Club and regional pilots who race small multirotors through gates need a ready-built 5-inch FPV racing quadcopter. They fly it by live video in goggles, supply their own battery pack and radio transmitter, and crash several times on a race day. They want quick pitch response and a craft that can be repaired on a folding table between heats. It is sold through dealers, who stock spares and also sell other makers' motors, boards, cameras and propellers for it.

The maker builds small radio-controlled aircraft. It has no supply of carbon-fibre sheet, and its plastics tooling needs walls of about 1 mm or more away from edges.

| Need | Target or limit |
|---|---|
| Yearly volume | 2,000 |
| Size with propellers, without pack | at most 285 mm wide, 325 mm long, 80 mm high |
| Mass without pack | at most 320 g |
| Pack carried | four cells, 14.8 V, 160 g, XT60 plug, held by a 20 mm strap |
| Full thrust | 8.5 N a rotor, in bursts of up to 1.5 s |
| Camera tilt | level to at least 40° up, set by hand |
| Thumb load on the lens | 30 N |
| Motors that must fit | four M3 screws, 16 mm or 16 × 19 mm pattern |
| Boards that must fit | M3 holes on a 30.5 mm square |
| Cameras that must fit | 28 mm wide, M2 side screws |
| Propellers that must fit | 5 mm bore |
| Radio links | video 5.8 GHz, control 2.4 GHz |
| Repair | any one arm changed without soldering or taking the electronics apart |
| Surroundings | outdoors in dry weather, with dust and grit |

**Design reasoning**

**What the race asks of the craft**

With its pack the craft weighs 285 + 160 = 445 g, or 4.4 N. Four rotors at 8.5 N give 34 N, nearly eight times that. Three loads size the structure:
- 8.5 N upward at each motor
- the pack's pull at full thrust, 34 × 160/445 = 12 N
- a 30 N thumb on the lens

**Design decisions**

1. **Stretch the X.** The motors stand 105 mm from the centre on arms 51.5° from the lateral axis, so they are 131 mm apart across and 164 mm along. The propellers sweep 127 mm, which leaves 3.7 mm between discs across and 37 mm along. A square X of the same reach leaves 21 mm both ways and shortens the pitch lever from 82 to 74 mm. The longer lever adds inertia as well as moment, so quick pitch response isn't shown until it is worked out and flown. A square with the full 37 mm gap would be 164 + 127 = 291 mm wide, over the 285 mm limit.

2. **Make the arms separate.** A one-piece frame is stiffer at the centre, but one broken arm scraps it. Four identical arms, two of them turned over, are clamped between a 2 mm bottom plate and a 1.5 mm main plate. Bolts in 3.2 mm holes could let the narrow disc gap wander. The left and right roots therefore butt on the centre line, and a dog-bone key with 0.04 mm play locks each pair.

3. **Cut the frame from phenolic laminate.** Carbon sheet is not available. Aluminium is almost twice as dense and stays bent after a crash. Phenolic also insulates, so boards and receiver can sit close to it. The arm is 4 mm thick and 9.4 mm wide. At the outer bolt, where 9.8 mm of width remains beside the hole, thrust gives 8.5 × 75.5 / (9.8 × 4²/6) = 25 MPa, against about 100 MPa for the sheet. The hole's edge can see about twice that, so fatigue from repeated bursts is to be tested. Crashes are another matter; see the check.

4. **Hang the pack underneath.** On top, its 12 N would pass through a thin plate and three posts. Below, the strap runs through a 21 × 4 mm passage that the arm roots leave between the plates. A 3 mm rubber pad holds the pack clear of the 1.65 mm bolt heads. The price is that the pack touches the ground first, and a crushed lithium pack can burn. Before release it needs a guard, proved by drop tests and light enough for the 320 g limit. The guard must come off with the pack, as the height limit leaves only 9 mm for a fixed one.

5. **Drive each propeller directly.** A geared motor could be smaller, but adds teeth that a crash can strip. An outrunner wound for 2300 rpm/V gives 60/(2π × 2300) = 4.15 mN·m an ampere. That is about 0.12 N·m at 30 A and 0.17 N·m at 40 A. At an estimated 28,000 rpm the shaft power is 0.12 × 2,932 = 350 W. The least air power for 8.5 N through this disc is 8.5 × 16.7 m/s = 142 W, so the propeller may be as poor as 40% efficient.

6. **Keep the motor short.**
   - Seventeen 0.35 mm silicon-steel sheets make a stator 22 mm across and 5.95 mm high, with twelve teeth.
   - Fourteen magnets run 0.15 mm from it, inside a 1 mm mild-steel ring.
   - Both 4 × 9 × 4 bearings sit in the base, the upper one inside the stator.
   - Thrust passes from nut to stud, shaft, end screw, washer, O-ring and lower bearing, then into a shoulder in the aluminium base.

7. **Let drag tighten the nuts.** Diagonal rotors turn alike. The clockwise pair has left-hand M5 studs and the other pair right-hand ones, each cut in one piece with its 7075 bell. A sharp-edged 5 mm propeller bore would ride on the 0.4 mm fillet at the stud's root, so a groove 0.5 mm deep in the bell's seat takes the fillet below the hub. It leaves the stud's section whole: a tube 5 mm outside and 3 mm inside, or 12.6 mm². Tightened to 0.7 N·m, the nut pulls on it with about 0.7/(0.2 × 0.005) = 700 N. That is 56 MPa, or some 80 MPa with the twist, against about 500 MPa for the alloy. Blows in a crash are to be tested.

8. **Mould three-blade propellers in polycarbonate.** It bends before it breaks. The wall limit keeps most of the chord at 1.15 mm or more; only the edges, at 0.4 mm, and the last few millimetres at the tip are thinner. This adds drag.

9. **Stack the boards by what each needs.** All are FR4 on the 30.5 mm square.
   - The four-channel, 40 A speed controller lies lowest, with its tabs facing the motor wires.
   - The flight controller stands on rubber posts, and a slack harness keeps vibration from bypassing them.
   - The video transmitter is on top, under a narrow plate, so that air reaches its radio module from both sides. On 6 mm spacers a plain 36 mm square board would just touch the camera, whose corners swing at 14.4 mm radius. On 8 mm ones its edge lies √(13² + 8.2²) = 15.4 mm from the pivot and clears them by 1 mm. Parts on the board keep 5.2 mm of headroom.

10. **Limit the current in software.** Four motors at 30 A draw 120 A through a 60 A plug. The speed controller measures this, and the flight controller allows 120 A for 2 s, then 60 A. In 2 s a 16 AWG lead warms by about 84 K (I²ρt/A²c, with A = 1.31 mm²). At 60 A it still gains 10 K a second before cooling; its lasting temperature has to be worked out, and may call for a thicker lead. At 60 A, half the power, thrust falls to about 0.5^(2/3) = 63%.

11. **Give the camera a stop as well as friction.** Two M2 screws clamp its bosses between 1.5 mm cheeks. The case's rear corners swing at 14.4 mm radius, so plates 30 mm apart clear them by 0.6 mm. Lugs in curved slots end the travel at 0 and 45°. A 30 N thumb 20 mm from the pivot puts 30 × 20/6.5/2 = 46 N on each lug, about 26 MPa in ABS that yields near 40. If one bears first, it takes up to 51 MPa and yields, so the lugs need thicker roots.

12. **Hold the antenna still.** A PA6 fork on the rear post straddles the plug's square boot with 0.1 mm play a side, so the antenna cannot swivel down into a propeller. The fork may pass some vibration past the rubber posts; this is to be tested.

**Making 2,000 a year**

- Plates, arms, keys and cheeks: routed from flat sheet. Slots for the cheek tabs have 1 mm corner reliefs, as a round cutter leaves no square corner.
- Motor bases and bells: turned, then milled.
- Standoffs, flux rings and end rings: turned.
- Shafts: turned, hardened and ground.
- Laminations: 136,000 a year, so a progressive die.
- Propellers, camera case and cover, antenna shells and holder: injection moulded.
- Boards: etched and reflowed.
- Grip pad: die-cut.
- Bought: bearings, magnets, wire, lens, sensor board, radio module, receiver, sockets, plugs, rubber posts, spacers and screws.

**Running the wires**

- Three 20 AWG wires follow each arm under cloth tape to the speed controller's side tabs.
- Two 16 AWG leads run aft to the XT60 plug. A 470 µF capacitor stands beside their pads.
- The camera's lead has a loop that pays out as it tilts.
- The receiver lies under the speed controller, with its aerial standing out aft.

**Putting it together**

1. Bake, coat and wind the stators; bond them and the bearings to the bases.
2. Press shafts into bells; bond on rings and magnets; balance; fit the rotors.
3. Stand eight bolts up through the bottom plate. Lay on arms, keys and main plate, then fit nuts, spacers and standoffs.
4. Screw on the motors. Tape down the receiver, fit the speed controller and solder its wires.
5. Add rubber posts, flight controller, camera with cheeks, transmitter, antenna and top plate.
6. Check motor directions and failsafe. Tape the wires, stick on the pad, and fit the propellers last.

**Changing an arm**

Turn the craft over, cut the tape and take off the motor's four screws. Then remove the eight bolts, holding the two rear lock nuts and the four lowest spacers with a spanner, and lift off the bottom plate. The inner bolts end inside the stack's lowest spacers, so the stack stays whole.

**Check against the brief**

| Target | Verdict |
|---|---|
| Size | met: 258 × 291 × 71 mm, within 285 × 325 × 80 mm |
| Mass | to be weighed with the pack's guard: 285 g is estimated without it, and the 35 g left must cover both the guard and any error in the estimate |
| Pack, plug and strap | met: XT60, 21 mm passage for a 20 mm strap |
| 8.5 N a rotor | to be tested |
| 1.5 s bursts | current limit allows 2 s; heating of motors, pack, leads and the 60 A plug to be tested |
| Camera tilt | met: 0 to 45°, against 40° |
| 30 N on the lens | lugs hold on paper only if both bear alike, so they must be thickened; the cover's screws and the 1 mm land beside the top plate's slots are to be tested. Between stops the camera turns |
| Motors, boards, cameras, propellers | mounting of motors, boards and cameras met: slots for both motor patterns, 30.5 mm square, 28 mm between cheeks. Room beside other makers' top boards met: a plain 36 mm square one clears the tilting camera by 1 mm. Room for other makers' cameras isn't shown: corners that swing beyond 15 mm hit the plates, so each model has to be measured. Other makers' propellers to be tested; a 129 mm sweep would need the motors set wider apart; the groove in the bell's seat lets a sharp-edged 5 mm bore sit flat |
| Radio links | fitted for both bands; range to be tested |
| Arm change | met: no soldering, stack whole |
| Dust and grit | to be tested: bearing shields are the only seals, and the air gap is 0.15 mm, which coarser grit can jam; a screen or wider gap has to be worked out |
| 2,000 a year | processes chosen for it; output to be tested |

The pack's guard is missed, and the model does not have it: its shape, its material and its hold on packs of different sizes are still to be worked out.

Weak spots that stay open:
- **Arms.** About 34 N pressed upward at a motor breaks one (100 MPa × 26 mm³ / 75.5 mm), so hard crashes will. A stronger sheet in the same outline is the first change to make before release. Glass-epoxy is about three times as strong, but 0.5 g/cm³ denser: over the frame's 32 cm³ that adds 16 g, nearly half of the 35 g left. The guard's mass has to be known first.
- **Flex.** With a modulus near 8 GPa and 70 mm free, full thrust lifts a motor about 2.5 mm. The inward lean leaves some 2 mm between discs, and the flex may limit how sharply the controller can be tuned; if so, the arms need a stiffer sheet.
- **Supply.** There is no switch or fuse; pulling the plug isolates the craft. Whether the dealers will take it so is still to be asked.

design.py (build123d, millimetres) builds the pieces and their assembly, and ends with product, the parts list, where each made piece names the folder of its shop programs. Its other words: bodies: what moves as one, the first standing still; joins: how the copies of a body hold; joints: a tree, each at 0 in the pose drawn; holds_by: the pair that keeps a setting, or hand, or load; stops: copies that meet at the end of a range; cables: drawn only; order: each copy with the way it comes from, and how far; show: about six seconds of the product at work; yearly: how many are made in a year; spec: the ratings, loads, sizes and flows of such a product; drives: what moves each axis; tools: tool points with their payload; balances: it walks, flies, swims or balances. Part 1 of 2:

FILE: design.py
import math

from build123d import *


UP = (Align.CENTER, Align.CENTER, Align.MIN)
DOWN = (Align.CENTER, Align.CENTER, Align.MAX)

# Layout
REACH = 105  # centre to motor axis
ARM_ANGLE = 51.5  # from the lateral axis
BOLT_R = 29.5  # centre to the outer arm bolt
STACK = 30.5  # square of the standard 30.5 x 30.5 M3 board pattern
M3_CLEAR = 3.2
M2_CLEAR = 2.2
HEAD_H = 1.65  # of an M3 button head
GRIP_PAD_T = 3  # the pack's rubber seat stands proud of the bolts' heads

BOTTOM_T = 2
ARM_T = 4
PLATE_T = 1.5
ARM_W = 9.4
STRAP_W = 21  # passage for a 20 mm battery strap between the arm roots
BUTT_Y = 25  # left and right roots butt on the centre line as far as this
KEY_Y, KEY_X, KEY_D, KEY_NECK, KEY_BLEND, KEY_PLAY, KEY_LEAD = 16.5, 5.5, 6, 3, 1.4, 0.04, 0.3  # a key locks each pair of roots, so that the propeller discs keep apart
WINDOW_D = 14  # lightening hole in the bottom plate
MOTOR_PCD = 16  # standard 16 mm M3 motor pattern
MOTOR_PCD_WIDE = 19  # the slots also take the 16 x 19 pattern
SHAFT_RELIEF_D = 7
SLIT_W, SLIT_FROM, SLIT_TO = 1.1, -12, 22
TAB_L, TAB_Y, TAB_PLAY, TAB_LEAD = 5, -33, 0.2, 0.3
DOGBONE_D, DOGBONE_IN = 1, 0.3
STANDOFF_D, STANDOFF_H, STANDOFF_THREAD = 5, 30, 6
REAR_STANDOFF_Y = 30

Z_BOTTOM = GRIP_PAD_T
Z_ARM = Z_BOTTOM + BOTTOM_T
Z_MAIN = Z_ARM + ARM_T
Z_DECK = Z_MAIN + PLATE_T
Z_TOP = Z_DECK + STANDOFF_H

# Motor, size 2206; heights from the underside of its base
FLANGE_D, FLANGE_T, LOBE_W, NOTCH_R = 25.6, 3, 9.5, 2.2
BEARING_BORE, BEARING_D, BEARING_W = 4, 9, 4  # 684ZZ
BEARING_SEAT = BEARING_D + 0.02  # bonded, as a press fit would pinch so thin a ring
LOWER_BEARING_Z, BASE_H = 1.8, 11
SHOULDER_BORE = 8
STATOR_D, STATOR_BORE, STATOR_SEAT_D = 22, 11, 12.4
STATOR_FLAT = 5.2  # from the axis; clocks the sheets on their mandrel and the pack on its base
SHEET_T, SHEETS = 0.35, 17
COAT_T = 0.2  # epoxy between iron and copper
STATOR_Z = BASE_H - SHEETS * SHEET_T
TEETH, TOOTH_W, YOKE_R, SHOE_R, SLOT_MOUTH = 12, 1.7, 6.7, 10, 1.4
POLES, AIR_GAP, MAGNET_W, MAGNET_Z, MAGNET_H = 14, 0.15, 4.2, 4.8, 6.5
POCKET_W, POCKET_H = MAGNET_W + 0.06, 1.2  # a comb on the bell spaces the magnets
BELL_D, RING_BORE, RING_Z, RING_H = 27.6, 25.6, 4.2, 7.9
RING_CHAMFER = 0.2
BOND = 0.04  # play on diameter in a bonded seat
GRIP = 0.04  # interference of a plug or an insert in plastic
LIP_T, END_RING_BORE = 0.6, 23
BELL_BORE, BELL_FLOOR, RIM_TOP = 22.6, 12.8, 13.2
WINDOWS_D, WINDOWS_Z = 23, 12.5
SEAT_D, SEAT_Z = 10, 16.35
SPOKES, SPOKE_ROOT_W, SPOKE_TIP_W, WINDOW_R = 3, 5.2, 2.4, 1.6
SPOKE_SLOT_W, SPOKE_SLOT_FROM, SPOKE_SLOT_TO = 1.7, 6.2, 8.4
STUD_D, STUD_PITCH, STUD_TOP, STUD_THREAD_Z = 5, 0.8, 31.5, 22  # M5 x 0.8 propeller stud
STUD_ROOT_R = 0.4
GROOVE_D, GROOVE_Z = STUD_D + 1.2, SEAT_Z - 0.5  # in the seat; it takes the fillet at the stud's root below a sharp-edged hub
DIMPLE_D = 1.6  # marks the left-hand thread
PIN_BORE, PIN_D, PRESS_L = 3, 3.01, 3  # the shaft is pressed only into the bell's thick hub
PILOT_D, PIN_L = 2.98, 6.5  # its end is bonded in the stud, which it stiffens without stretching it
SHAFT_Z, COLLAR_D, JOURNAL_D = 1, 5.4, BEARING_BORE - 0.01  # a sliding fit in the bearings
SHAFT_SCREW_D, SHAFT_THREAD = 2.5, 5.5
WASHER_T = 0.5

# Propeller, 5 inch, 4.3 inch pitch
HUB_D, HUB_H, HUB_BORE, HUB_DRAFT, HUB_LEAD = 13, 7, 5.1, 0.8, 0.4
HUB_CORES, HUB_CORE_D, HUB_CORE_R, HUB_CORE_H = 6, 1.6, 4.5, 4.5
BLADES, CAMBER, ROOT_R = 3, 0.035, 0.4
EDGE_T, BLADE_MIN_T = 0.4, 1.15  # the mould fills no thinner wall, so the blades taper only near their edges
# radius, leading edge y and z, trailing edge y and z, thickness
BLADE_ROWS = [
    (4, 3.2, 5.6, -3.6, 1.4, 2.2),
    (7, 4.4, 5.9, -6.2, 0.9, 2.1),
    (11, 5.7, 6.1, -8.4, 0.6, 1.9),
    (16, 6.5, 6.3, -9.4, 0.5, 1.7),
    (24, 7, 6.4, -9, 0.5, 1.6),
    (34, 6.6, 6.2, -7.6, 0.6, 1.5),
    (44, 5.5, 5.5, -6.6, 0.7, 1.4),
    (53, 4, 4.5, -6.3, 1.1, 1.3),
    (59, 1.9, 3.5, -6.3, 1.2, 1.2),
    (62, -0.6, 2.8, -6.1, 1.3, 1),
    (63.3, -2.8, 2.2, -5.4, 1.4, 0.6),
]
# share of the chord, and of the thickness above the least wall
AIRFOIL = [(0, 0), (0.05, 0.1), (0.12, 0.6), (0.25, 0.95), (0.45, 1), (0.7, 0.55), (0.85, 0.15), (0.92, 0), (1, 0)]
PROP_NUT_H, PROP_NUT_THREAD = 6, 5

# Board stack
PACK_VOLTS = 14.8  # four cells
BOARD, BOARD_T, BOARD_R = 36, 1.6, 2.7
LOW_SPACER_H, LOW_STUD, LOW_THREAD = 5, 4, 4  # male-female M3 posts, each screwed on the one below: height, stud, depth of thread
DAMPER_D, DAMPER_H, DAMPER_STUD, DAMPER_THREAD = 6, 7, 4.5, 3
SPACER_H, SPACER_STUD, SPACER_THREAD = 8, 6, 4  # high enough for a plain square top board to clear the tilting camera
Z_ESC = Z_DECK + LOW_SPACER_H
Z_FC = Z_ESC + BOARD_T + DAMPER_H
Z_VTX = Z_FC + BOARD_T + SPACER_H
PHASE_YS = (2.4, 6.7, 11)  # the motor tabs of one channel
PHASE_TAB_W, PHASE_TAB_ROOT, PHASE_TAB_TIP = 3.2, 17.4, 20.2
SOLDER_X, SOLDER_YS = 18.05, (*PHASE_YS[:2], PHASE_YS[2] - 0.3)  # the outer pads keep clear of the posts
TAIL_W, TAIL_Y = 21, 26.5
BATTERY_PAD_X, BATTERY_PAD_Y, CORE_HOLE = 7.5, 23.3, 2.8
CAPACITOR_D, CAPACITOR_H, CAPACITOR_Y, CAPACITOR_PITCH, LEAD_HOLE = 8, 20, 22.6, 3.5, 0.8
LINK_NETS = ("VBAT", "GND", "CURRENT", "M2", "M3", "M4", "M1")  # the harness between speed and flight controller, from the right
ESC_LINK_X, FC_LINK_X, RECEIVER_SOCKET_X = -2.5, -6.3, 8.2  # sockets behind the camera
CAMERA_PORT_X, CAMERA_PORT_Y, LEAD_NOTCH_W, LEAD_NOTCH_Y = 8.2, -11.3, 4, -15  # the camera's socket on the flight controller, and its lead's way up
SOCKET_EDGE = BOARD / 2 - 0.3
USB_Y = 3.5
SIDE_SOCKET_YS = (-7, 4.5)
REAR_SOCKET_X = 7.5
SOCKET_L, SOCKET_H, SOCKET_DEPTH, PLUG_H, PLUG_OUT = 4.3, 2.9, 3.2, 1.9, 1.2  # JST SH, 1 mm pitch
SIDE_WAYS, REAR_WAYS, CAMERA_WAYS, LINK_WAYS = 6, 4, 3, len(LINK_NETS)
VTX_WAIST = 22
VTX_FRONT_W, VTX_FRONT_Y = 24, -16.8  # set back 2 mm clear of the tilting camera
MODULE_W, MODULE_L, MODULE_H = 19, 18, 3.2
MMCX_X, MMCX_W, MMCX_L, MMCX_BODY_L, MMCX_LEG_W = -7, 3.6, 6, 4.2, 0.8
RECEIVER_W, RECEIVER_H, RECEIVER_X = 11, 2.4, 2.5
AERIAL_D, AERIAL_X, AERIAL_TIP = 1.1, 3.6, (13, 66, 5)

# Camera; its own z runs along the lens from the pivot
PIVOT_Y, PIVOT_Z = -31, Z_DECK + STANDOFF_H / 2
TILT, TILT_MAX = 15, 45
CHEEK_GAP = 28  # standard 28 mm camera mount
CAMERA_W, CAMERA_R, CAMERA_WALL, CAMERA_BACK = 25, 3, 1.3, -5.5
# z, width and corner radius of the nose, outside and inside
NOSE_ROWS = [(3, 24.8, 3), (4.3, 22.4, 3.6), (6.3, 18.6, 4.6), (9, 15.8, 6), (12, 14.6, 7.2)]
NOSE_ROOM_ROWS = [(2.3, 22.1, 1.8), (3.4, 20.2, 2.6), (5.5, 16.4, 3.8), (7.2, 14, 5), (8.5, 12.8, 6.2)]
NECK_Z, SHOULDER_R = NOSE_ROWS[-1][0], 2.5
PANEL_H, PANEL_EDGE = 0.3, [(9.6, 3.2), (6.2, 7), (4.8, NECK_Z)]  # a raised panel on the nose's top and underside; x and z along its edge
LENS_THREAD, LENS_PITCH = 12, 0.5  # M12 x 0.5 board lens
BOSS_D, INSERT_D, INSERT_L = 5.4, 3, 3
COVER_T, COVER_RECESS, SEAM = 2, 1, 0.15  # the seam stays open, so that the screws clamp the sensor board
POST_AT, POST_D, POST_PILOT, PILOT_L, POST_Z = 9.2, 3.7, 1.25, 5.2, -3.1
SENSOR_W, SENSOR_T = 22, 1.2
LUG_W, LUG_L, LUG_R, LUG_PLAY = 4, 1.2, COVER_T / 2 - CAMERA_BACK, 0.3  # tilt stop behind the standoff, for 30 N on the lens
CAMERA_SOCKET_X, CAMERA_SOCKET_Y = 2.5, -4

# Antenna and battery plug
COAX_D = 2.2
ANTENNA_AT, ANTENNA_WAY = (-10, 75, Z_TOP + 14.4), (-0.1, 0.66, 0.74)
BOOT_W, FERRULE_D, FERRULE_L = 3.2, 2.6, 5
CAP_D, CAP_H, CAP_WALL, CAP_STEP, CAP_PLAY, CAP_RIM_R = 17, 10, 1.2, 0.3, 0.2, 0.4
ANTENNA_NECK_D, ANTENNA_NECK_H, ANTENNA_FLOOR = 4.6, 4, 1.2
XT60_W, XT60_H, XT60_L, XT60_PITCH = 15.6, 8.1, 16, 7.2  # XT60 male
XT60_X, XT60_Y, XT60_DROOP = -1.2, 67, 18
LEAD_D, LEAD_SLEEVE_L = 3, 11  # 16 AWG silicone
WIRE_D, SIGNAL_D = 1.7, 0.9  # 20 and 28 AWG silicone
TAPE_W, TAPE_T, TAPE_FRONT, TAPE_REAR = 19, 0.25, 42, 39.5
SLEEVE_FROM, SLEEVE_L = 84, 9
HOLDER_W, HOLDER_T, PRONG_T, HOLDER_PLAY = 7.5, 2.8, 2, 0.2


def on_arm(along, across=0):
    """A place on the rear left arm, in the frame's x and y; across counts toward the centre line."""
    a = math.radians(ARM_ANGLE)
    return along * math.cos(a) - across * math.sin(a), along * math.sin(a) + across * math.cos(a)


def in_arm(x, y):
    """The reverse of on_arm."""
    a = math.radians(ARM_ANGLE)
    return x * math.cos(a) + y * math.sin(a), y * math.cos(a) - x * math.sin(a)


QUARTERS = [(1, -1), (-1, -1), (-1, 1), (1, 1)]  # front left, front right, rear right, rear left
BOLT_X, BOLT_Y = on_arm(BOLT_R)
STACK_HOLES = [(sx * STACK / 2, sy * STACK / 2) for sx, sy in QUARTERS]
BOLT_HOLES = [(sx * BOLT_X, sy * BOLT_Y) for sx, sy in QUARTERS]
STANDOFFS = [*BOLT_HOLES[:2], (0, REAR_STANDOFF_Y)]
TAB_X = (CHEEK_GAP + PLATE_T) / 2

# Outlines as x, y and corner radius; those of the main and top plates are their left halves, from tail to nose, that of the bottom plate its rear left quarter
BOTTOM_EDGE = [(6, BUTT_Y, 6), (17, 29.3, 2), (24.6, 23.2, 2), (16.5, 9.5, 4)]
GRIP_PAD_EDGE = [(11.5, 24, 2), (11.5, 11, 1.5), (16, 11, 2)]  # between the bolts' heads
MAIN_EDGE = [(5.5, 35, 1.5), (5.5, 26, 2.5), (18.8, 31, 1.5), (24.3, 27.8, 1.5), (25.3, 23.8, 1.5), (16.5, 9.5, 4),
             (16.5, -9.5, 4), (25.3, -23.8, 1.5), (24.3, -27.8, 1.5), (19.3, -30.6, 1.5), (14.7, -44.6, 1.5), (9.4, -44.6, 1.5), (4.6, -33, 5)]
TOP_EDGE = [(7.4, 37, 6.8), (4.1, -11, 17), (23.2, -19.4, 4.6), (23.2, -25.8, 4.6), (18.6, -29.4, 6), (14.8, -42.6, 1.5), (9.8, -42.6, 1.5), (9.8, -28.6, 9.7)]
# the cheek about the camera's pivot, x aft and y up; the waist under its round back lets the motor wires out
CHEEK_EDGE = [(-10.2, STANDOFF_H / 2, 0.5), (-10.2, 12, 1.5), (-3.6, 5.5, 12), (-3.6, -5.5, 12), (-10.2, -12, 1.5), (-10.2, -STANDOFF_H / 2, 0.5),
              (1.9, -STANDOFF_H / 2, 0.3), (1.9, -8.6, 1.5), (11.5, -8, 7.5), (11.5, 8, 7.5), (1.9, 9.5, 1.5), (1.9, STANDOFF_H / 2, 0.3)]
# the motor pad about the motor's axis, from the arm to the tip
PAD_EDGE = [(-15.5, ARM_W / 2, 16), (-7.5, 11.3, 1), (-0.7, 8.4, 11), (6.2, 11.7, 1), (16, 5, 1.3), (13, 1.9, 2.6)]


def outline(corners):
    """A face bounded by straight edges between rounded corners."""
    points, arcs = [Vector(x, y) for x, y, _ in corners], []
    for k, (corner, (*_, radius)) in enumerate(zip(points, corners)):
        back, ahead = (points[k - 1] - corner).normalized(), (points[(k + 1) % len(points)] - corner).normalized()
        half = math.radians(back.get_angle(ahead)) / 2
        leg, crown = radius / math.tan(half), radius / math.sin(half) - radius
        arcs.append((corner + back * leg, corner + (back + ahead).normalized() * crown, corner + ahead * leg))
    with BuildSketch(mode=Mode.PRIVATE) as sketch:
        with BuildLine():
            for k, arc in enumerate(arcs):
                Line(arcs[k - 1][2], arc[0])
                ThreePointArc(*arc)
        make_face()
    face = sketch.face()
    return face if face.normal_at().Z > 0 else -face


def both_sides(half):
    return half + [(-x, y, r) for x, y, r in reversed(half)]


def both_ends(half):
    return half + [(x, -y, r) for x, y, r in reversed(half)]


def turned(profile):
    """A solid of revolution about z from (radius, z) corners."""
    with BuildPart(mode=Mode.PRIVATE) as solid:
        with BuildSketch(Plane.XZ) as sketch:
            Polygon(*profile, align=None)
        revolve(sketch.sketch, Axis.Z)
    return solid.part


def hexagon(flats):
    with BuildSketch(mode=Mode.PRIVATE) as sketch:
        RegularPolygon(flats / 2, 6, major_radius=False)
    return sketch.face()


# ---------------------------------------------------------------- frame

def dogbones():
    """Corner reliefs of the two cheek slots."""
    dx, dy = (PLATE_T + TAB_PLAY) / 2 - DOGBONE_IN, (TAB_L + TAB_PLAY) / 2 - DOGBONE_IN
    return [(side * TAB_X + sx * dx, TAB_Y + sy * dy) for side in (1, -1) for sx, sy in QUARTERS]


def cheek_slots():
    with BuildSketch(mode=Mode.PRIVATE) as slots:
        with Locations((TAB_X, TAB_Y), (-TAB_X, TAB_Y)):
            Rectangle(PLATE_T + TAB_PLAY, TAB_L + TAB_PLAY)
        with Locations(dogbones()):
            Circle(DOGBONE_D / 2)
    return slots.sketch


def key_outline(play=0):
    """Two round ends on a neck, along x."""
    with BuildSketch(mode=Mode.PRIVATE) as key:
        Rectangle(2 * KEY_X, KEY_NECK + play)
        with GridLocations(2 * KEY_X, 0, 2, 1):
            Circle((KEY_D + play) / 2)
        fillet(key.vertices().sort_by_distance((0, 0, 0))[:4], KEY_BLEND - play / 2)
    return key.sketch


def make_arm_key():
    """It goes in with its chamfer first"""
    with BuildPart() as key:
        extrude(key_outline(), ARM_T)
        chamfer(key.edges().group_by(Axis.Z)[-1], KEY_LEAD)
    return key.part


def make_grip_pad():
    """Self-adhesive; the pack lies on it and clears the bolts"""
    with BuildPart() as pad:
        extrude(outline(both_sides(both_ends(GRIP_PAD_EDGE))), GRIP_PAD_T)
    return pad.part


def make_arm():
    """Turned over, it serves the other diagonal. The root butts on its neighbour's and holds one end of their key"""
    pad = both_ends([(REACH + x, y, r) for x, y, r in PAD_EDGE])
    root = [(36, -ARM_W / 2, 20), (*in_arm(16.8, STRAP_W / 2), 1), (*in_arm(0, STRAP_W / 2), 0.5), (*in_arm(0, BUTT_Y), 0.5), (*in_arm(8, BUTT_Y), 6), (38, ARM_W / 2, 16)]
    with BuildPart() as arm:
        with BuildSketch():
            add(outline(pad + root))
            add(Rot(0, 0, -ARM_ANGLE) * Pos(0, KEY_Y) * key_outline(KEY_PLAY), mode=Mode.SUBTRACT)
            with Locations((BOLT_R, 0), in_arm(STACK / 2, STACK / 2)):
                Circle(M3_CLEAR / 2, mode=Mode.SUBTRACT)
            with Locations((REACH, 0)):
                Circle(SHAFT_RELIEF_D / 2, mode=Mode.SUBTRACT)
                with PolarLocations((MOTOR_PCD + MOTOR_PCD_WIDE) / 4, 4, 45):
                    SlotCenterToCenter((MOTOR_PCD_WIDE - MOTOR_PCD) / 2, M3_CLEAR, mode=Mode.SUBTRACT)
        extrude(amount=ARM_T)
    return arm.part


def make_bottom_plate():
    with BuildPart() as plate:
        with BuildSketch():
            add(outline(both_sides(both_ends(BOTTOM_EDGE))))
            with Locations(STACK_HOLES + BOLT_HOLES):
                Circle(M3_CLEAR / 2, mode=Mode.SUBTRACT)
            Circle(WINDOW_D / 2, mode=Mode.SUBTRACT)
        extrude(amount=BOTTOM_T)
    return plate.part


def make_main_plate():
    with BuildPart() as plate:
        with BuildSketch():
            add(outline(both_sides(MAIN_EDGE)))
            with Locations(STACK_HOLES + BOLT_HOLES + STANDOFFS[2:]):
                Circle(M3_CLEAR / 2, mode=Mode.SUBTRACT)
            add(cheek_slots(), mode=Mode.SUBTRACT)
        extrude(amount=PLATE_T)
    return plate.part


def make_top_plate():
    with BuildPart() as plate:
        with BuildSketch():
            add(outline(both_sides(TOP_EDGE)))
            with Locations(STANDOFFS):
                Circle(M3_CLEAR / 2, mode=Mode.SUBTRACT)
            with Locations((0, (SLIT_FROM + SLIT_TO) / 2)):
                SlotOverall(SLIT_TO - SLIT_FROM, SLIT_W, rotation=90, mode=Mode.SUBTRACT)
            add(cheek_slots(), mode=Mode.SUBTRACT)
        extrude(amount=PLATE_T)
    return plate.part


def tab_reliefs():
    """Corner reliefs at the roots of a cheek's tabs."""
    return [(TAB_Y - PIVOT_Y + sx * (TAB_L / 2 + DOGBONE_IN), sy * (STANDOFF_H / 2 + DOGBONE_IN)) for sx, sy in QUARTERS]


def make_cheek():
    with BuildPart() as cheek:
        with BuildSketch():
            add(outline(CHEEK_EDGE))
            with Locations((TAB_Y - PIVOT_Y, 0)):
                RectangleRounded(TAB_L, STANDOFF_H + 2 * PLATE_T, TAB_LEAD)
            with Locations(tab_reliefs()):
                Circle(DOGBONE_D / 2, mode=Mode.SUBTRACT)
            Circle(M2_CLEAR / 2, mode=Mode.SUBTRACT)
            # the slot of the tilt stop lies behind the standoff
            beyond = math.degrees(((LUG_W - COVER_T) / 2 - LUG_PLAY) / LUG_R)
            with BuildLine(mode=Mode.PRIVATE) as way:
                CenterArc((0, 0), LUG_R, beyond, -TILT_MAX - 2 * beyond)
            SlotArc(way.edge(), COVER_T + 2 * LUG_PLAY, mode=Mode.SUBTRACT)
        extrude(amount=PLATE_T)
    return cheek.part


def make_standoff():
    with BuildPart() as post:
        Cylinder(STANDOFF_D / 2, STANDOFF_H, align=UP)
        chamfer(post.edges().filter_by(GeomType.CIRCLE), 0.3)
        for end in (Plane.XY.offset(STANDOFF_H), Plane.XY.rotated((180, 0, 0))):
            with Locations(end):
                add(tapped_hole(3, 0.5, STANDOFF_THREAD), mode=Mode.SUBTRACT)
    return post.part


def tapped_hole(d, pitch, thread):
    """Downward from z = 0: the thread, four pitches of core hole and the drill's point."""
    core, deep = (d - pitch) / 2, thread + 4 * pitch
    return turned([(0, 0), (d / 2, 0), (d / 2, -thread), (core, -thread), (core, -deep), (0, -deep - 0.6 * core)])


# ---------------------------------------------------------------- motor

def base_flange():
    with BuildSketch(mode=Mode.PRIVATE) as flange:
        Rectangle(2 * FLANGE_D, LOBE_W, rotation=45)
        Rectangle(2 * FLANGE_D, LOBE_W, rotation=-45)
        fillet(flange.vertices().sort_by_distance((0, 0, 0))[:4], NOTCH_R)
    return flange.sketch


def make_motor_base():
    """Four lobes for the M3 screws, and a tube that carries the stator outside and both bearings inside."""
    seat, tube, lower, upper = BEARING_SEAT / 2, (STATOR_BORE - BOND) / 2, LOWER_BEARING_Z + BEARING_W, BASE_H - BEARING_W
    with BuildPart() as base:
        add(turned([(seat + 0.3, 0), (FLANGE_D / 2 - 0.3, 0), (FLANGE_D / 2, 0.3), (FLANGE_D / 2, FLANGE_T - 0.5), (FLANGE_D / 2 - 0.5, FLANGE_T),
                    (STATOR_SEAT_D / 2, FLANGE_T), (STATOR_SEAT_D / 2, STATOR_Z), (tube, STATOR_Z), (tube, BASE_H - 0.3), (tube - 0.3, BASE_H),
                    (seat + 0.3, BASE_H), (seat, BASE_H - 0.3), (seat, upper), (SHOULDER_BORE / 2, upper), (SHOULDER_BORE / 2, lower), (seat, lower), (seat, 0.3)]))
        extrude(base_flange(), BASE_H, mode=Mode.INTERSECT)
        with PolarLocations(MOTOR_PCD / 2, 4, 45):
            Cylinder(1.5, FLANGE_T, align=UP, mode=Mode.SUBTRACT)
        with Locations((STATOR_FLAT - BOND / 2, 0, STATOR_Z)):
            Box(1, STATOR_BORE, BASE_H, align=(Align.MIN, Align.CENTER, Align.MIN), mode=Mode.SUBTRACT)
    return base.part


def stator_slot(coat=0):
    """The slot between two teeth, along x, with its mouth past the rim."""
    half, lips, tooth = math.pi / TEETH, SLOT_MOUTH / 2 - coat, TOOTH_W / 2 + coat
    beside = lambda x: (x * math.cos(half) + tooth * math.sin(half), x * math.sin(half) - tooth * math.cos(half))
    throat = (SHOE_R - coat - lips * math.sin(half)) / math.cos(half)
    return both_ends([(*beside(YOKE_R + coat), 0.3 - coat), (*beside(SHOE_R - coat), 0.3 - coat), (throat, lips, 0.2 + coat), (STATOR_D / 2 + 0.6, lips, 0.2)])


def stator_face():
    with BuildSketch(mode=Mode.PRIVATE) as face:
        Circle(STATOR_BORE / 2)
        split(bisect_by=Plane.YZ.offset(STATOR_FLAT), keep=Keep.BOTTOM)
        bore = face.sketch
        Circle(STATOR_D / 2)
        add(bore, mode=Mode.SUBTRACT)
        with PolarLocations(0, TEETH, 180 / TEETH):
            add(outline(stator_slot()), mode=Mode.SUBTRACT)
    return face.sketch


def make_lamination():
    """One sheet of the 12-tooth stator; its varnish bonds it to the next."""
    with BuildPart() as sheet:
        extrude(stator_face(), SHEET_T)
    return sheet.part


def make_stator_coat():
    """Epoxy, fused on the pack's faces and into its slots; seat, bore and air gap stay bare. z = 0 is the pack's middle."""
    stack = SHEETS * SHEET_T
    with BuildPart() as coat:
        with BuildSketch():
            Circle(STATOR_D / 2 - 0.1)
            Circle(STATOR_SEAT_D / 2 + 0.1, mode=Mode.SUBTRACT)
            with PolarLocations(0, TEETH, 180 / TEETH):
                add(outline(stator_slot(COAT_T)), mode=Mode.SUBTRACT)
        extrude(amount=stack / 2 + COAT_T, both=True)
        extrude(stator_face(), stack / 2, both=True, mode=Mode.SUBTRACT)
    return coat.part


def make_winding():
    """Twelve coils in delta on the coated teeth, with their crossovers under the pack; z = 0 is the pack's middle."""
    tooth, stack, turns, wire = TOOTH_W + 2 * COAT_T, SHEETS * SHEET_T + 2 * COAT_T, 4, 0.7
    with BuildPart() as coil:
        for k in range(turns):
            build = 0.72 + 0.18 * k
            with BuildSketch(Plane.YZ.offset(YOKE_R + COAT_T + 0.05 + k * wire)):
                RectangleRounded(tooth + 2 * build, stack + 2 * build, build + 0.5)
            turn = extrude(amount=wire, mode=Mode.PRIVATE)
            add(turn.fillet(0.25, [e for face in turn.faces().filter_by(Axis.X) for e in face.edges()]))
        Box(STATOR_D, tooth, stack, mode=Mode.SUBTRACT)
    with BuildPart() as winding:
        with PolarLocations(0, TEETH):
            add(coil.part)
        add(turned([(YOKE_R - 0.3, -stack / 2 - 0.9), (YOKE_R + 0.6, -stack / 2 - 0.9), (YOKE_R + 0.6, -stack / 2 - 0.05), (YOKE_R - 0.3, -stack / 2 - 0.05)]))
    return winding.part


def bell_spokes():
    root, tip = SEAT_D / 2 - 1, BELL_D / 2 + 0.5
    with BuildSketch(mode=Mode.PRIVATE) as star:
        Circle(SEAT_D / 2 + 0.3)
        with PolarLocations(0, SPOKES):
            Polygon((root, -SPOKE_ROOT_W / 2), (tip, -SPOKE_TIP_W / 2), (tip, SPOKE_TIP_W / 2), (root, SPOKE_ROOT_W / 2), align=None)
        fillet(star.vertices().sort_by_distance((0, 0, 0))[:2 * SPOKES], WINDOW_R)
    return star.sketch


def bell_windows():
    with BuildSketch(mode=Mode.PRIVATE) as windows:
        Circle(WINDOWS_D / 2)
        add(bell_spokes(), mode=Mode.SUBTRACT)
        fillet([v for v in windows.vertices() if Vector(v).length > WINDOWS_D / 2 - 0.01 and abs(v.Y) > 0.01], WINDOW_R)
    return windows.sketch


def bell_slots():
    with BuildSketch(mode=Mode.PRIVATE) as slots:
        with PolarLocations((SPOKE_SLOT_FROM + SPOKE_SLOT_TO) / 2, SPOKES):
            SlotCenterToCenter(SPOKE_SLOT_TO - SPOKE_SLOT_FROM, SPOKE_SLOT_W)
    return slots.sketch


# radius and z of the bell's top, from the stud's tip to the rim
BELL_TOP = [(STUD_D / 2 - 0.6, STUD_TOP), (STUD_D / 2, STUD_TOP - 0.6), (STUD_D / 2, GROOVE_Z), (GROOVE_D / 2, GROOVE_Z), (GROOVE_D / 2, SEAT_Z),
            (SEAT_D / 2, SEAT_Z), (BELL_D / 2 - 2, RIM_TOP + 1.4), (BELL_D / 2, RIM_TOP + 0.2)]
SPIGOT_Z = MAGNET_Z + MAGNET_H - POCKET_H


def bell(dimple):
    rim, pin_top = RING_Z + RING_H, BELL_FLOOR + PIN_L + 0.8
    with BuildPart() as top:
        add(turned([(0, STUD_TOP), *BELL_TOP, (BELL_D / 2, rim), ((RING_BORE - BOND) / 2, rim), ((RING_BORE - BOND) / 2, SPIGOT_Z), (BELL_BORE / 2, SPIGOT_Z),
                    (BELL_BORE / 2, BELL_FLOOR), (PIN_BORE / 2, BELL_FLOOR), (PIN_BORE / 2, pin_top), (0, pin_top + 0.9)]))
        fillet(top.edges().filter_by(GeomType.CIRCLE).filter_by_position(Axis.Z, GROOVE_Z - 0.01, GROOVE_Z + 0.01).sort_by(SortBy.RADIUS)[0], STUD_ROOT_R)
        with Locations((0, 0, SPIGOT_Z)), PolarLocations(RING_BORE / 2, POLES):
            Box(RING_BORE - BELL_BORE + 1, POCKET_W, POCKET_H, align=UP, mode=Mode.SUBTRACT)
        with BuildSketch(Plane.XY.offset(RIM_TOP)):
            Circle(BELL_D)
            add(bell_spokes(), mode=Mode.SUBTRACT)
        extrude(amount=SEAT_Z - RIM_TOP, mode=Mode.SUBTRACT)
        extrude(Pos(0, 0, WINDOWS_Z) * bell_windows(), SEAT_Z, mode=Mode.SUBTRACT)
        extrude(Pos(0, 0, WINDOWS_Z) * bell_slots(), SEAT_Z, mode=Mode.SUBTRACT)
        if dimple:
            with Locations((0, 0, STUD_TOP)):
                Cone(0, DIMPLE_D / 2, DIMPLE_D / 2, align=DOWN, mode=Mode.SUBTRACT)
    return top.part


def make_bell_rh():
    """Right-hand stud, for the rotors that turn anticlockwise."""
    return bell(dimple=False)


def make_bell_lh():
    """Left-hand stud, for the rotors that turn clockwise."""
    return bell(dimple=True)


def make_flux_ring():
    with BuildPart() as ring:
        Cylinder(BELL_D / 2, RING_H, align=UP)
        Hole(RING_BORE / 2)
        chamfer(ring.edges().filter_by(GeomType.CIRCLE), RING_CHAMFER)
    return ring.part


def make_end_ring():
    """Closes the flux ring's lower edge, and sets the magnets' height."""
    spigot, high = (RING_BORE - BOND) / 2, MAGNET_Z - RING_Z
    with BuildPart() as ring:
        add(turned([(END_RING_BORE / 2, -LIP_T), (BELL_D / 2, -LIP_T), (BELL_D / 2, 0), (spigot, 0), (spigot, high), (END_RING_BORE / 2, high)]))
    return ring.part


def make_magnet():
    """An arc with parallel sides, about +x."""
    with BuildPart() as magnet:
        with BuildSketch():
            Circle((RING_BORE - BOND) / 2)
            Circle(STATOR_D / 2 + AIR_GAP, mode=Mode.SUBTRACT)
            Rectangle(RING_BORE, MAGNET_W, align=(Align.MIN, Align.CENTER), mode=Mode.INTERSECT)
        extrude(amount=MAGNET_H)
    return magnet.part


def make_balance_putty():
    """Put on at the balancing machine until the finished rotor meets grade G6.3; place and amount differ from one to the next"""
    wall = BELL_BORE / 2
    with BuildPart() as dab:
        add(turned([(wall, BELL_FLOOR), (wall - 0.8, BELL_FLOOR), (wall, BELL_FLOOR - 1.2)]))
        Box(BELL_BORE, SPOKE_TIP_W, SEAT_Z, align=(Align.MIN, Align.CENTER, Align.MIN), mode=Mode.INTERSECT)
    return dab.part


def make_shaft():
    """Its collar stands on the upper bearing and stops the press fit in the bell"""
    journal, pin, pilot, step, top = JOURNAL_D / 2, PIN_D / 2, PILOT_D / 2, BELL_FLOOR + PRESS_L, BELL_FLOOR + PIN_L
    with BuildPart() as shaft:
        add(turned([(0, SHAFT_Z), (journal - 0.2, SHAFT_Z), (journal, SHAFT_Z + 0.2), (journal, BASE_H), (COLLAR_D / 2, BASE_H), (COLLAR_D / 2, BELL_FLOOR),
                    (pin, BELL_FLOOR), (pin, step), (pilot, step), (pilot, top - 0.4), (pilot - 0.3, top), (0, top)]))
        with Locations(Plane.XY.offset(SHAFT_Z).rotated((180, 0, 0))):
            add(tapped_hole(SHAFT_SCREW_D, 0.45, SHAFT_THREAD), mode=Mode.SUBTRACT)
    return shaft.part


def make_inner_ring():
    with BuildPart() as ring:
        Cylinder(2.8, BEARING_W, align=UP)
        Hole(BEARING_BORE / 2)
    return ring.part


def make_outer_ring():
    """With its balls and shields."""
    with BuildPart() as ring:
        add(turned([(2.85, 0.3), (3.9, 0.3), (3.9, 0), (BEARING_D / 2, 0), (BEARING_D / 2, BEARING_W), (3.9, BEARING_W), (3.9, BEARING_W - 0.3), (2.85, BEARING_W - 0.3)]))
    return ring.part


def make_o_ring():
    with BuildPart() as ring:
        Torus(BEARING_BORE / 2 + 0.5, 0.5)
    return ring.part


# ---------------------------------------------------------------- propeller

def blade_line(row, side):
    """Points from the leading to the trailing edge: side 1 the back, -1 the face, 0 the camber line."""
    x, lead_y, lead_z, trail_y, trail_z, thick = row
    chord, least, points = math.hypot(lead_y - trail_y, lead_z - trail_z), min(thick, BLADE_MIN_T), []
    for s, full in AIRFOIL:
        z = lead_z + (trail_z - lead_z) * s + 4 * CAMBER * chord * s * (1 - s)
        points.append(Vector(x, lead_y + (trail_y - lead_y) * s, z + side * (least + (thick - least) * full if 0 < s < 1 else EDGE_T) / 2))
    return points


def blade_curve(points):
    return Edge.make_spline(points, parameters=[s for s, _ in AIRFOIL])


def blade_section(row, hand):
    back, face = ([Vector(p.X, hand * p.Y, p.Z) for p in blade_line(row, side)] for side in (1, -1))
    return Wire([blade_curve(back), Edge.make_line(back[-1], face[-1]), blade_curve(face), Edge.make_line(face[0], back[0])])


def propeller(hand):
    """hand 1 turns anticlockwise seen from above, -1 is its mirror image."""
    blade, lean = Solid.make_loft([blade_section(row, hand) for row in BLADE_ROWS]), HUB_H * math.tan(math.radians(HUB_DRAFT))
    with BuildPart() as prop:
        Cone(HUB_D / 2, HUB_D / 2 - lean, HUB_H, rotation=(0, 0, 60), align=UP)
        with PolarLocations(0, BLADES):
            add(blade)
        fillet([e for e in prop.edges(Select.NEW) if 0.1 < e.center().Z < HUB_H - 0.1 and e.geom_type != GeomType.LINE], ROOT_R)
        Cone(HUB_BORE / 2 + lean, HUB_BORE / 2, HUB_H, align=UP, mode=Mode.SUBTRACT)
        Cone(HUB_BORE / 2 + lean + HUB_LEAD, HUB_BORE / 2, HUB_LEAD + lean, align=UP, mode=Mode.SUBTRACT)
        with PolarLocations(HUB_CORE_R, HUB_CORES, 30):
            Cone(HUB_CORE_D / 2, HUB_CORE_D / 2 - 0.08, HUB_CORE_H, align=UP, mode=Mode.SUBTRACT)
    return prop.part


def make_propeller_ccw():
    return propeller(1)


def make_propeller_cw():
    return propeller(-1)


def make_prop_nut():
    """Flange nut with a nylon collar; at 0.7 N m it clamps the hub with seven times the motor's peak torque"""
    with BuildPart() as flanged:
        extrude(hexagon(8), PROP_NUT_H)
        add(turned([(0, 0), (4.7, 0), (4.7, 3.9), (3.8, 4.4), (3.8, PROP_NUT_H - 0.5), (3.3, PROP_NUT_H), (0, PROP_NUT_H)]), mode=Mode.INTERSECT)
        add(turned([(0, 0), (5.4, 0), (5.4, 0.5), (3.9, 1.1), (0, 1.1)]))
        Hole(STUD_D / 2)
    return flanged.part


# ---------------------------------------------------------------- boards and what stands on them

def esc_edge():
    """Six solder tabs a side, and a tail for the battery leads and the capacitor."""
    edge, tabs = BOARD / 2, []
    for y in sorted((s * y for y in PHASE_YS for s in (1, -1)), reverse=True):
        top, low = y + PHASE_TAB_W / 2, y - PHASE_TAB_W / 2
        tabs += [(PHASE_TAB_ROOT, top, 0.5), (PHASE_TAB_TIP, top, 0.5), (PHASE_TAB_TIP, low, 0.5), (PHASE_TAB_ROOT, low, 0.5)]
    tabs[0], tabs[-1] = (edge, *tabs[0][1:]), (edge, *tabs[-1][1:])
    return both_sides([(TAIL_W / 2, TAIL_Y, 1), (TAIL_W / 2, edge, 1), (edge, edge, BOARD_R), *tabs, (edge, -edge, BOARD_R)])


def front_notch(edge, x, wide, y):
    """Sets back a stretch of the front edge."""
    left, right, half = x + wide / 2, x - wide / 2, len(edge) // 2
    return [*edge[:half], (left, -BOARD / 2, 0.5), (left, y, 0.6), (right, y, 0.6), (right, -BOARD / 2, 0.5), *edge[half:]]


def fc_edge():
    return front_notch(both_sides(both_ends([(BOARD / 2, BOARD / 2, BOARD_R)])), CAMERA_SOCKET_X, LEAD_NOTCH_W, LEAD_NOTCH_Y)


def vtx_edge():
    """Cut away at both sides, to leave the sockets below free."""
    return front_notch(both_sides(both_ends([(BOARD / 2, BOARD / 2, BOARD_R), (BOARD / 2, 12.4, 2.5), (VTX_WAIST / 2, 10.6, 1.5)])), 0, VTX_FRONT_W, VTX_FRONT_Y)


def board(edge, holes=()):
    with BuildPart() as pcb:
        with BuildSketch():
            add(outline(edge))
            with Locations(STACK_HOLES):
                Circle(M3_CLEAR / 2, mode=Mode.SUBTRACT)
            for x, y, d in holes:
                with Locations((x, y)):
                    Circle(d / 2, mode=Mode.SUBTRACT)
        extrude(amount=BOARD_T)
    return pcb.part


def make_esc():
    tail = [hole for s in (1, -1) for hole in ((s * CAPACITOR_PITCH / 2, CAPACITOR_Y, LEAD_HOLE), (s * BATTERY_PAD_X, BATTERY_PAD_Y, CORE_HOLE))]
    return board(esc_edge(), tail)


def make_flight_controller():
    return board(fc_edge())


def make_transmitter():
    return board(vtx_edge())


def make_capacitor():
    with BuildPart() as can:
        Cylinder(CAPACITOR_D / 2, CAPACITOR_H, align=UP)
        fillet(can.edges().filter_by(GeomType.CIRCLE), 0.6)
        with GridLocations(CAPACITOR_PITCH, 0, 2, 1):
            Cylinder(0.3, BOARD_T + 0.6, align=DOWN)
    return can.part


def make_solder_joint():
    """The bead on a tab; its wire comes from -x."""
    with BuildPart() as bead:
        for z, x, long, wide in ((0, 0, 3.6, 2.2), (0.8, -0.1, 3.2, 2.3), (1.7, -0.4, 2.2, 1.8), (2.3, -0.6, 0.9, 0.8)):
            with BuildSketch(Plane.XY.offset(z)):
                with Locations((x, 0)):
                    RectangleRounded(long, wide, 0.4 * wide)
        loft()
    return bead.part


def socket(ways):
    """Side entry; its mouth faces +x at x = 0."""
    with BuildPart() as shell:
        Box(SOCKET_L, ways + 2, SOCKET_H, align=(Align.MAX, Align.CENTER, Align.MIN))
        with Locations((0, 0, SOCKET_H / 2)):
            Box(2 * SOCKET_DEPTH, ways + 0.6, PLUG_H, mode=Mode.SUBTRACT)
    return shell.part


def wire_plug(ways):
    with BuildPart() as plug:
        with Locations((0, 0, SOCKET_H / 2)):
            Box(SOCKET_DEPTH, ways + 0.6 + GRIP, PLUG_H, align=(Align.MAX, Align.CENTER, Align.CENTER))
            Box(PLUG_OUT, ways + 2, 2.6, align=(Align.MIN, Align.CENTER, Align.CENTER))
    return plug.part


def make_usb_socket():
    """Micro-USB B; its mouth faces +x at x = 0."""
    with BuildPart() as shell:
        with BuildSketch(Plane.YZ):
            add(outline(both_sides([(3.75, 2.5, 0.5), (3.75, 1.1, 0.4), (2.8, 0, 0.4)])))
        extrude(amount=-5.5)
        with BuildSketch(Plane.YZ):
            add(outline(both_sides([(3.45, 2.2, 0.3), (3.45, 1.2, 0.2), (2.7, 0.35, 0.2)])))
            with Locations((0, 1.6)):
                Rectangle(5, 0.6, mode=Mode.SUBTRACT)
        extrude(amount=-3.6, mode=Mode.SUBTRACT)
        with Locations((-1.5, 0, 2.5)), GridLocations(0, 4.8, 1, 2):
            Box(1.4, 0.7, 0.7, mode=Mode.SUBTRACT)
        with Locations((-4.6, 0, 2.5)), GridLocations(0, 4.8, 1, 2):
            Box(0.8, 1, 0.5, mode=Mode.SUBTRACT)
    return shell.part


def make_radio_module():
    """A small board under a shield can."""
    with BuildPart() as module:
        Box(MODULE_W + 1, MODULE_L + 1, 0.8, align=UP)
        Box(MODULE_W, MODULE_L, MODULE_H, align=UP)
        fillet(module.edges().group_by(Axis.Z)[-1], 0.4)
        with Locations((0, 0, 0.8)), GridLocations(MODULE_W, 10, 2, 2):
            Box(0.6, 1.6, 0.6, align=UP, mode=Mode.SUBTRACT)
    return module.part


def make_antenna_socket():
    """MMCX; its mouth faces +y at y = 0. The shell stands on two earth rails, and the insulated centre contact comes out behind it."""
    back = (Align.CENTER, Align.MAX, Align.MIN)
    with BuildPart() as jack:
        with Locations((0, 0, 0.3)):
            Box(MMCX_W, MMCX_BODY_L, MMCX_W - 0.3, align=back)
        with GridLocations(MMCX_W - MMCX_LEG_W, 0, 2, 1):
            Box(MMCX_LEG_W, MMCX_L, 1.2, align=back)
        with BuildSketch(Plane.YZ):
            Polygon((-MMCX_BODY_L, 2), (-5.3, 2), (-5.3, 0.4), (-MMCX_L, 0.4), (-MMCX_L, 0), (-4.9, 0), (-4.9, 1.6), (-MMCX_BODY_L, 1.6), align=None)
        extrude(amount=0.25, both=True)
        with Locations(Plane.XZ * Pos(0, MMCX_W / 2)):
            Cylinder(1.2, 3, align=UP, mode=Mode.SUBTRACT)
    return jack.part

def make_receiver():
    """Taped on the main plate, away from the transmitter's heat"""
    with BuildPart() as unit:
        Box(RECEIVER_W, RECEIVER_W, 1.4, align=UP)
        with Locations((-1.5, 2), (-1.5, -2.8)):
            Box(4, 4, RECEIVER_H, align=UP)
    return unit.part


def make_receiver_aerial():
    """Thin coax along the main plate's tail; its last 31 mm, a quarter wave, stand clear of frame and boards"""
    start, end = (Vector(AERIAL_X, y, Z_DECK + AERIAL_D / 2) for y in (RECEIVER_W / 2, MAIN_EDGE[0][1]))
    with BuildPart() as aerial:
        with BuildLine() as path:
            Line(start, end)
            TangentArc(end, AERIAL_TIP, tangent=(0, 1, 0))
        with BuildSketch(Plane(start, z_dir=(0, 1, 0))):
            Circle(AERIAL_D / 2)
        sweep(path=path.line)
    return aerial.part


def stack_post(section, high, stud, deep):
    """Male-female M3."""
    with BuildPart() as post:
        extrude(section, high)
        add(turned([(0, high), (1.5, high), (1.5, high + stud - 0.3), (1.2, high + stud), (0, high + stud)]))
        Cylinder(1.5, deep, align=UP, mode=Mode.SUBTRACT)
    return post.part


def make_low_spacer():
    """The nut of the inner arm bolt, which ends inside it: an arm comes off with the stack left whole."""
    return stack_post(hexagon(5), LOW_SPACER_H, LOW_STUD, LOW_THREAD)


def make_damping_post():
    """Rubber between two bonded metal ends; four of them alone carry the gyro's board and the transmitter."""
    return stack_post(Circle(DAMPER_D / 2), DAMPER_H, DAMPER_STUD, DAMPER_THREAD)


def make_top_spacer():
    return stack_post(hexagon(5.5), SPACER_H, SPACER_STUD, SPACER_THREAD)


def sleeve(outer, bore, high):
    with BuildPart() as ring:
        Cylinder(outer / 2, high, align=UP)
        Hole(bore / 2)
    return ring.part


# ---------------------------------------------------------------- camera

def nose(rows):
    with BuildPart(mode=Mode.PRIVATE) as body:
        for z, wide, corner in rows:
            with BuildSketch(Plane.XY.offset(z)):
                RectangleRounded(wide, wide, corner)
        loft()
    return body.part


def nose_panels():
    """They grow out of the shoulder, and narrow toward the neck."""
    (z, wide, corner), *rows = NOSE_ROWS
    left, right = ([(s * x, z) for x, z in PANEL_EDGE] for s in (1, -1))
    with BuildPart(mode=Mode.PRIVATE) as panels:
        with BuildSketch(Plane.XZ):
            with BuildLine():
                for edge in (left, right):
                    ThreePointArc(*edge)
                for end in (0, -1):
                    Line(left[end], right[end])
            make_face()
        extrude(amount=CAMERA_W, both=True)
        add(nose([(z, wide - 1, corner), *[(z, wide + 2 * PANEL_H, corner + PANEL_H) for z, wide, corner in rows]]), mode=Mode.INTERSECT)
    return panels.part


def camera_room():
    """The inside of the case, with four posts for the sensor board."""
    inside, front = CAMERA_W - 2 * CAMERA_WALL, NOSE_ROOM_ROWS[0]
    post = nose([(POST_Z, 2 * POST_D, POST_D / 2), (POST_Z + 12, 2 * POST_D + 0.4, POST_D / 2 + 0.2)])
    with BuildPart(mode=Mode.PRIVATE) as room:
        add(nose([(CAMERA_BACK, inside, front[2]), front]))
        add(nose(NOSE_ROOM_ROWS))
        with Locations([(sx * (POST_AT + POST_D / 2), sy * (POST_AT + POST_D / 2), 0) for sx, sy in QUARTERS]):
            add(post, mode=Mode.SUBTRACT)
        with Locations([(sx * POST_AT, sy * POST_AT, POST_Z) for sx, sy in QUARTERS]):
            Cone(POST_PILOT / 2 + 0.05, POST_PILOT / 2, PILOT_L, align=UP)
    return room.part


def make_camera_case():
    """Parted at the pivot's plane."""
    with BuildPart() as case:
        add(nose([(CAMERA_BACK + SEAM, CAMERA_W - 0.2, CAMERA_R), (0, CAMERA_W, CAMERA_R)]))
        add(nose([(0, CAMERA_W, CAMERA_R), NOSE_ROWS[0]]))
        add(nose(NOSE_ROWS))
        fillet(case.edges().filter_by_position(Axis.Z, NOSE_ROWS[0][0] - 0.01, NOSE_ROWS[0][0] + 0.01), SHOULDER_R)
        add(nose_panels())
        Cylinder(BOSS_D / 2, CHEEK_GAP, rotation=(0, 90, 0))
        add(camera_room(), mode=Mode.SUBTRACT)
        Cylinder(LENS_THREAD / 2, NECK_Z, align=UP, mode=Mode.SUBTRACT)
        Cylinder(INSERT_D / 2, CHEEK_GAP, rotation=(0, 90, 0), mode=Mode.SUBTRACT)
    return case.part


def make_camera_cover():
    """Its four pads press the sensor board on the posts; its two lugs run in the cheeks' slots"""
    wide, middle = CAMERA_W - 0.2, -LUG_R
    with BuildPart() as cover:
        add(nose([(CAMERA_BACK - COVER_T, wide - 0.2, CAMERA_R), (middle, wide, CAMERA_R)]))
        add(nose([(middle, wide, CAMERA_R), (CAMERA_BACK, wide - 0.2, CAMERA_R)]))
        with BuildSketch(Plane.YZ):
            with Locations((0, middle)):
                SlotOverall(LUG_W, COVER_T)
        extrude(amount=CHEEK_GAP / 2 + LUG_L, both=True)
        with Locations([(sx * POST_AT, sy * POST_AT, CAMERA_BACK) for sx, sy in QUARTERS]):
            Cone(1.9, 1.85, POST_Z - SENSOR_T - CAMERA_BACK, align=UP)
            Cylinder(0.9, 4 * COVER_T, mode=Mode.SUBTRACT)
        with Locations([(sx * POST_AT, sy * POST_AT, CAMERA_BACK - COVER_T) for sx, sy in QUARTERS]):
            Cone(1.7, 1.65, COVER_RECESS, align=UP, mode=Mode.SUBTRACT)
        with Locations((CAMERA_SOCKET_X, CAMERA_SOCKET_Y, middle)):
            Box(CAMERA_WAYS + 2.8, SOCKET_H + 0.8, COVER_T, mode=Mode.SUBTRACT)
    return cover.part


CAMERA_SOCKET = Pos(CAMERA_SOCKET_X, CAMERA_SOCKET_Y, -SOCKET_L) * Plane((0, 0, 0), (0, 0, -1), (0, 1, 0)).location * Pos(0, 0, -SOCKET_H / 2)  # on the sensor board's back


def make_sensor_board():
    with BuildPart() as module:
        with BuildSketch():
            RectangleRounded(SENSOR_W, SENSOR_W, 1.8)
            with GridLocations(2 * POST_AT, 2 * POST_AT, 2, 2):
                Circle(0.9, mode=Mode.SUBTRACT)
        extrude(amount=SENSOR_T)
        Box(8, 8, SENSOR_T + 1.2, align=UP)
        add(CAMERA_SOCKET * socket(CAMERA_WAYS))
    return module.part


def make_lens():
    with BuildPart() as lens:
        add(turned([(0, 3.5), (LENS_THREAD / 2 - 0.4, 3.5), (LENS_THREAD / 2, 3.9), (LENS_THREAD / 2, 15.6), (7, 16.2), (7, 19.7), (6.7, 20), (5.6, 20), (5.4, 19.4),
                    (4.6, 19.4), (3, 18.6), (0, 18.6)]))
        with Locations((0, 0, 14.8)):
            Sphere(4.8, arc_size1=45)
    return lens.part


def make_lock_ring():
    """Fluted, with two flats."""
    with BuildPart() as ring:
        with BuildSketch():
            Circle(7.9)
            with PolarLocations(8.2, 18):
                Circle(0.8, mode=Mode.SUBTRACT)
            Rectangle(16, 14.6, mode=Mode.INTERSECT)
            Circle(LENS_THREAD / 2, mode=Mode.SUBTRACT)
        extrude(amount=2.6)
    return ring.part


# ---------------------------------------------------------------- antenna, battery plug and wire ties

ANTENNA = Plane(ANTENNA_AT, z_dir=ANTENNA_WAY)
COAX_START = Vector(MMCX_X, BOARD / 2, Z_VTX + BOARD_T + MMCX_W / 2)
PLUG_L, BOOT_L, ELEMENT_Z = 4.6, 12.5, ANTENNA_NECK_H + ANTENNA_FLOOR + 3.6


def make_antenna_cap():
    r, lean = CAP_D / 2, 0.15
    step = r - CAP_WALL + CAP_STEP
    with BuildPart() as cap:
        add(turned([(0, CAP_H), (r - lean, CAP_H), (r, 0), (step + 0.02, 0), (step, ANTENNA_FLOOR), (r - CAP_WALL, ANTENNA_FLOOR),
                    (r - CAP_WALL - lean, CAP_H - CAP_WALL), (0, CAP_H - CAP_WALL)]))
        fillet(cap.edges().filter_by(GeomType.CIRCLE).group_by(Axis.Z)[-2], 0.4)
        fillet(cap.edges().group_by(Axis.Z)[-1], 0.8)
        fillet(cap.edges().group_by(Axis.Z)[0].sort_by(SortBy.RADIUS)[-1], CAP_RIM_R)
    return cap.part


def make_antenna_base():
    disc, neck, top = CAP_D / 2 - CAP_WALL + CAP_STEP - CAP_PLAY / 2, ANTENNA_NECK_D / 2, ANTENNA_NECK_H + ANTENNA_FLOOR
    with BuildPart() as base:
        add(turned([((COAX_D + CAP_PLAY) / 2, 0), (neck - 0.1, 0), (neck, ANTENNA_NECK_H), (disc + 0.02, ANTENNA_NECK_H), (disc, top), ((COAX_D + CAP_PLAY) / 2, top)]))
    return base.part


def make_antenna_element():
    """Four skewed wire lobes on a ferrule"""
    with BuildPart() as element:
        Cylinder(1.7, 3)
        with PolarLocations(4, 4):
            Torus(2.6, 0.3, rotation=(45, 0, 0))
        with Locations((0, 0, 0.5)):
            Cylinder((COAX_D + BOND) / 2, 3, align=DOWN, mode=Mode.SUBTRACT)
    return element.part


def make_antenna_cable():
    """Semi-rigid coax, bent up by hand, with the square boot of its plug."""
    straight, way = COAX_START + Vector(0, PLUG_L + BOOT_L, 0), ANTENNA.z_dir
    with BuildPart() as coax:
        with BuildLine() as path:
            Line(COAX_START + Vector(0, PLUG_L, 0), straight)
            Bezier(straight, straight + Vector(0, 15, 0), ANTENNA.origin - way * 17, ANTENNA.origin - way * FERRULE_L)
            Line(ANTENNA.origin - way * FERRULE_L, ANTENNA.origin + way * (ELEMENT_Z + 0.5))
        with BuildSketch(Plane(COAX_START + Vector(0, PLUG_L, 0), z_dir=(0, 1, 0))):
            Circle(COAX_D / 2)
        sweep(path=path.line)
        with BuildSketch(Plane(COAX_START + Vector(0, PLUG_L, 0), (1, 0, 0), (0, 1, 0))):
            RectangleRounded(BOOT_W, BOOT_W, 0.6)
        extrude(amount=BOOT_L - 0.5)
    return coax.part


HOLDER_Z = Z_TOP - HOLDER_PLAY - HOLDER_T


def make_antenna_holder():
    """An eye on the rear standoff and a fork over the boot's flats: the plug can't swivel and lay the antenna into a propeller"""
    slot, roof, low = BOOT_W + HOLDER_PLAY, COAX_START.Z + BOOT_W / 2 - HOLDER_Z, COAX_START.Z - BOOT_W / 2 - HOLDER_Z
    outer, eye = MMCX_X - slot / 2 - PRONG_T, HOLDER_W / 2
    with BuildPart() as holder:
        with BuildSketch():
            with BuildLine():
                Polyline((0, eye), (outer, eye), (outer, -eye), (0, -eye))
                ThreePointArc((0, -eye), (eye, 0), (0, eye))
            make_face()
        extrude(amount=HOLDER_T, taper=1)
        with BuildSketch():
            with Locations((MMCX_X, 0)):
                Rectangle(slot + 2 * PRONG_T, HOLDER_W)
        extrude(amount=low, taper=1)
        with BuildSketch(Plane.XZ):
            with Locations((MMCX_X, 0)):
                Polygon(*[(s * x, z) for s in (1, -1) for x, z in ((slot / 2 - 0.03, roof), (slot / 2, low + 0.4), (slot / 2 + 0.3, low))[::s]], align=None)
        extrude(amount=HOLDER_W, both=True, mode=Mode.SUBTRACT)
        Cylinder((STANDOFF_D + HOLDER_PLAY) / 2, HOLDER_T, align=UP, mode=Mode.SUBTRACT)
        Cone(STANDOFF_D / 2 + 0.4, STANDOFF_D / 2, 0.4, align=UP, mode=Mode.SUBTRACT)
    return holder.part


def make_antenna_plug():
    """MMCX, with a diamond knurl."""
    with BuildPart() as plug:
        add(turned([(0, -2.8), (1, -2.8), (1.2, -2.5), (1.2, 0), (1.8, 0), (2, 0.3), (2, PLUG_L - 0.6), (1.7, PLUG_L), (0, PLUG_L)]))
        for lean in (30, -30):
            with Locations((0, 0, PLUG_L / 2)), PolarLocations(2, 10):
                Box(0.5, 0.2, PLUG_L, rotation=(lean, 0, 0), mode=Mode.SUBTRACT)
    return plug.part


def make_battery_plug():
    """Its mouth faces +z; two chamfers key it."""
    def shell(inset):
        w, h = XT60_W / 2 - inset, XT60_H / 2 - inset
        return outline(both_ends([(-w, h, 0.5), (w - 2.6, h, 0.5), (w, h - 2.6, 0.5)]))

    with BuildPart() as plug:
        extrude(shell(0), XT60_L)
        extrude(Pos(0, 0, XT60_L - 8) * shell(0.7), 8, mode=Mode.SUBTRACT)
        with GridLocations(XT60_PITCH, 0, 2, 1):
            Cylinder(1.75, XT60_L - 1.2, align=UP)
            Cylinder(2.8, 1, align=UP, mode=Mode.SUBTRACT)
        with Locations((-1, XT60_H / 2, 4), (-1, -XT60_H / 2, 4)):
            Box(10, 0.5, 4.4, mode=Mode.SUBTRACT)
    return plug.part


def make_lead_sleeve():
    """Shrunk over a solder cup and its lead."""
    with BuildPart() as tube:
        add(turned([(LEAD_D / 2 + 0.05, 1), (2.4, 1), (2.4, -3.5), (1.9, -5.5), (1.9, -LEAD_SLEEVE_L), (LEAD_D / 2 + 0.05, -LEAD_SLEEVE_L)]))
    return tube.part


def make_tape():
    """Round the arm and its three wires, along x."""
    def wrap(grow):
        w = ARM_W / 2 + grow
        return outline(both_sides([(2.9 + grow / 2, ARM_T + WIRE_D + 0.5 + grow, 0.8), (w, ARM_T + 0.05 + grow / 2, 0.05 + grow), (w, -grow, 0.02 + grow)]))

    with BuildPart() as tape:
        with BuildSketch(Plane.YZ):
            add(wrap(TAPE_T))
            add(wrap(0), mode=Mode.SUBTRACT)
        extrude(amount=TAPE_W)
    return tape.part


def make_wire_sleeve():
    """Shrunk over the three wires where they leave the motor, along x."""
    with BuildPart() as tube:
        with BuildSketch(Plane.YZ):
            with Locations((0, WIRE_D / 2 + 0.35)):
                SlotOverall(3 * WIRE_D + 1, WIRE_D + 0.7)
                SlotOverall(3 * WIRE_D + 0.4, WIRE_D + 0.1, mode=Mode.SUBTRACT)
        extrude(amount=SLEEVE_L)
    return tube.part
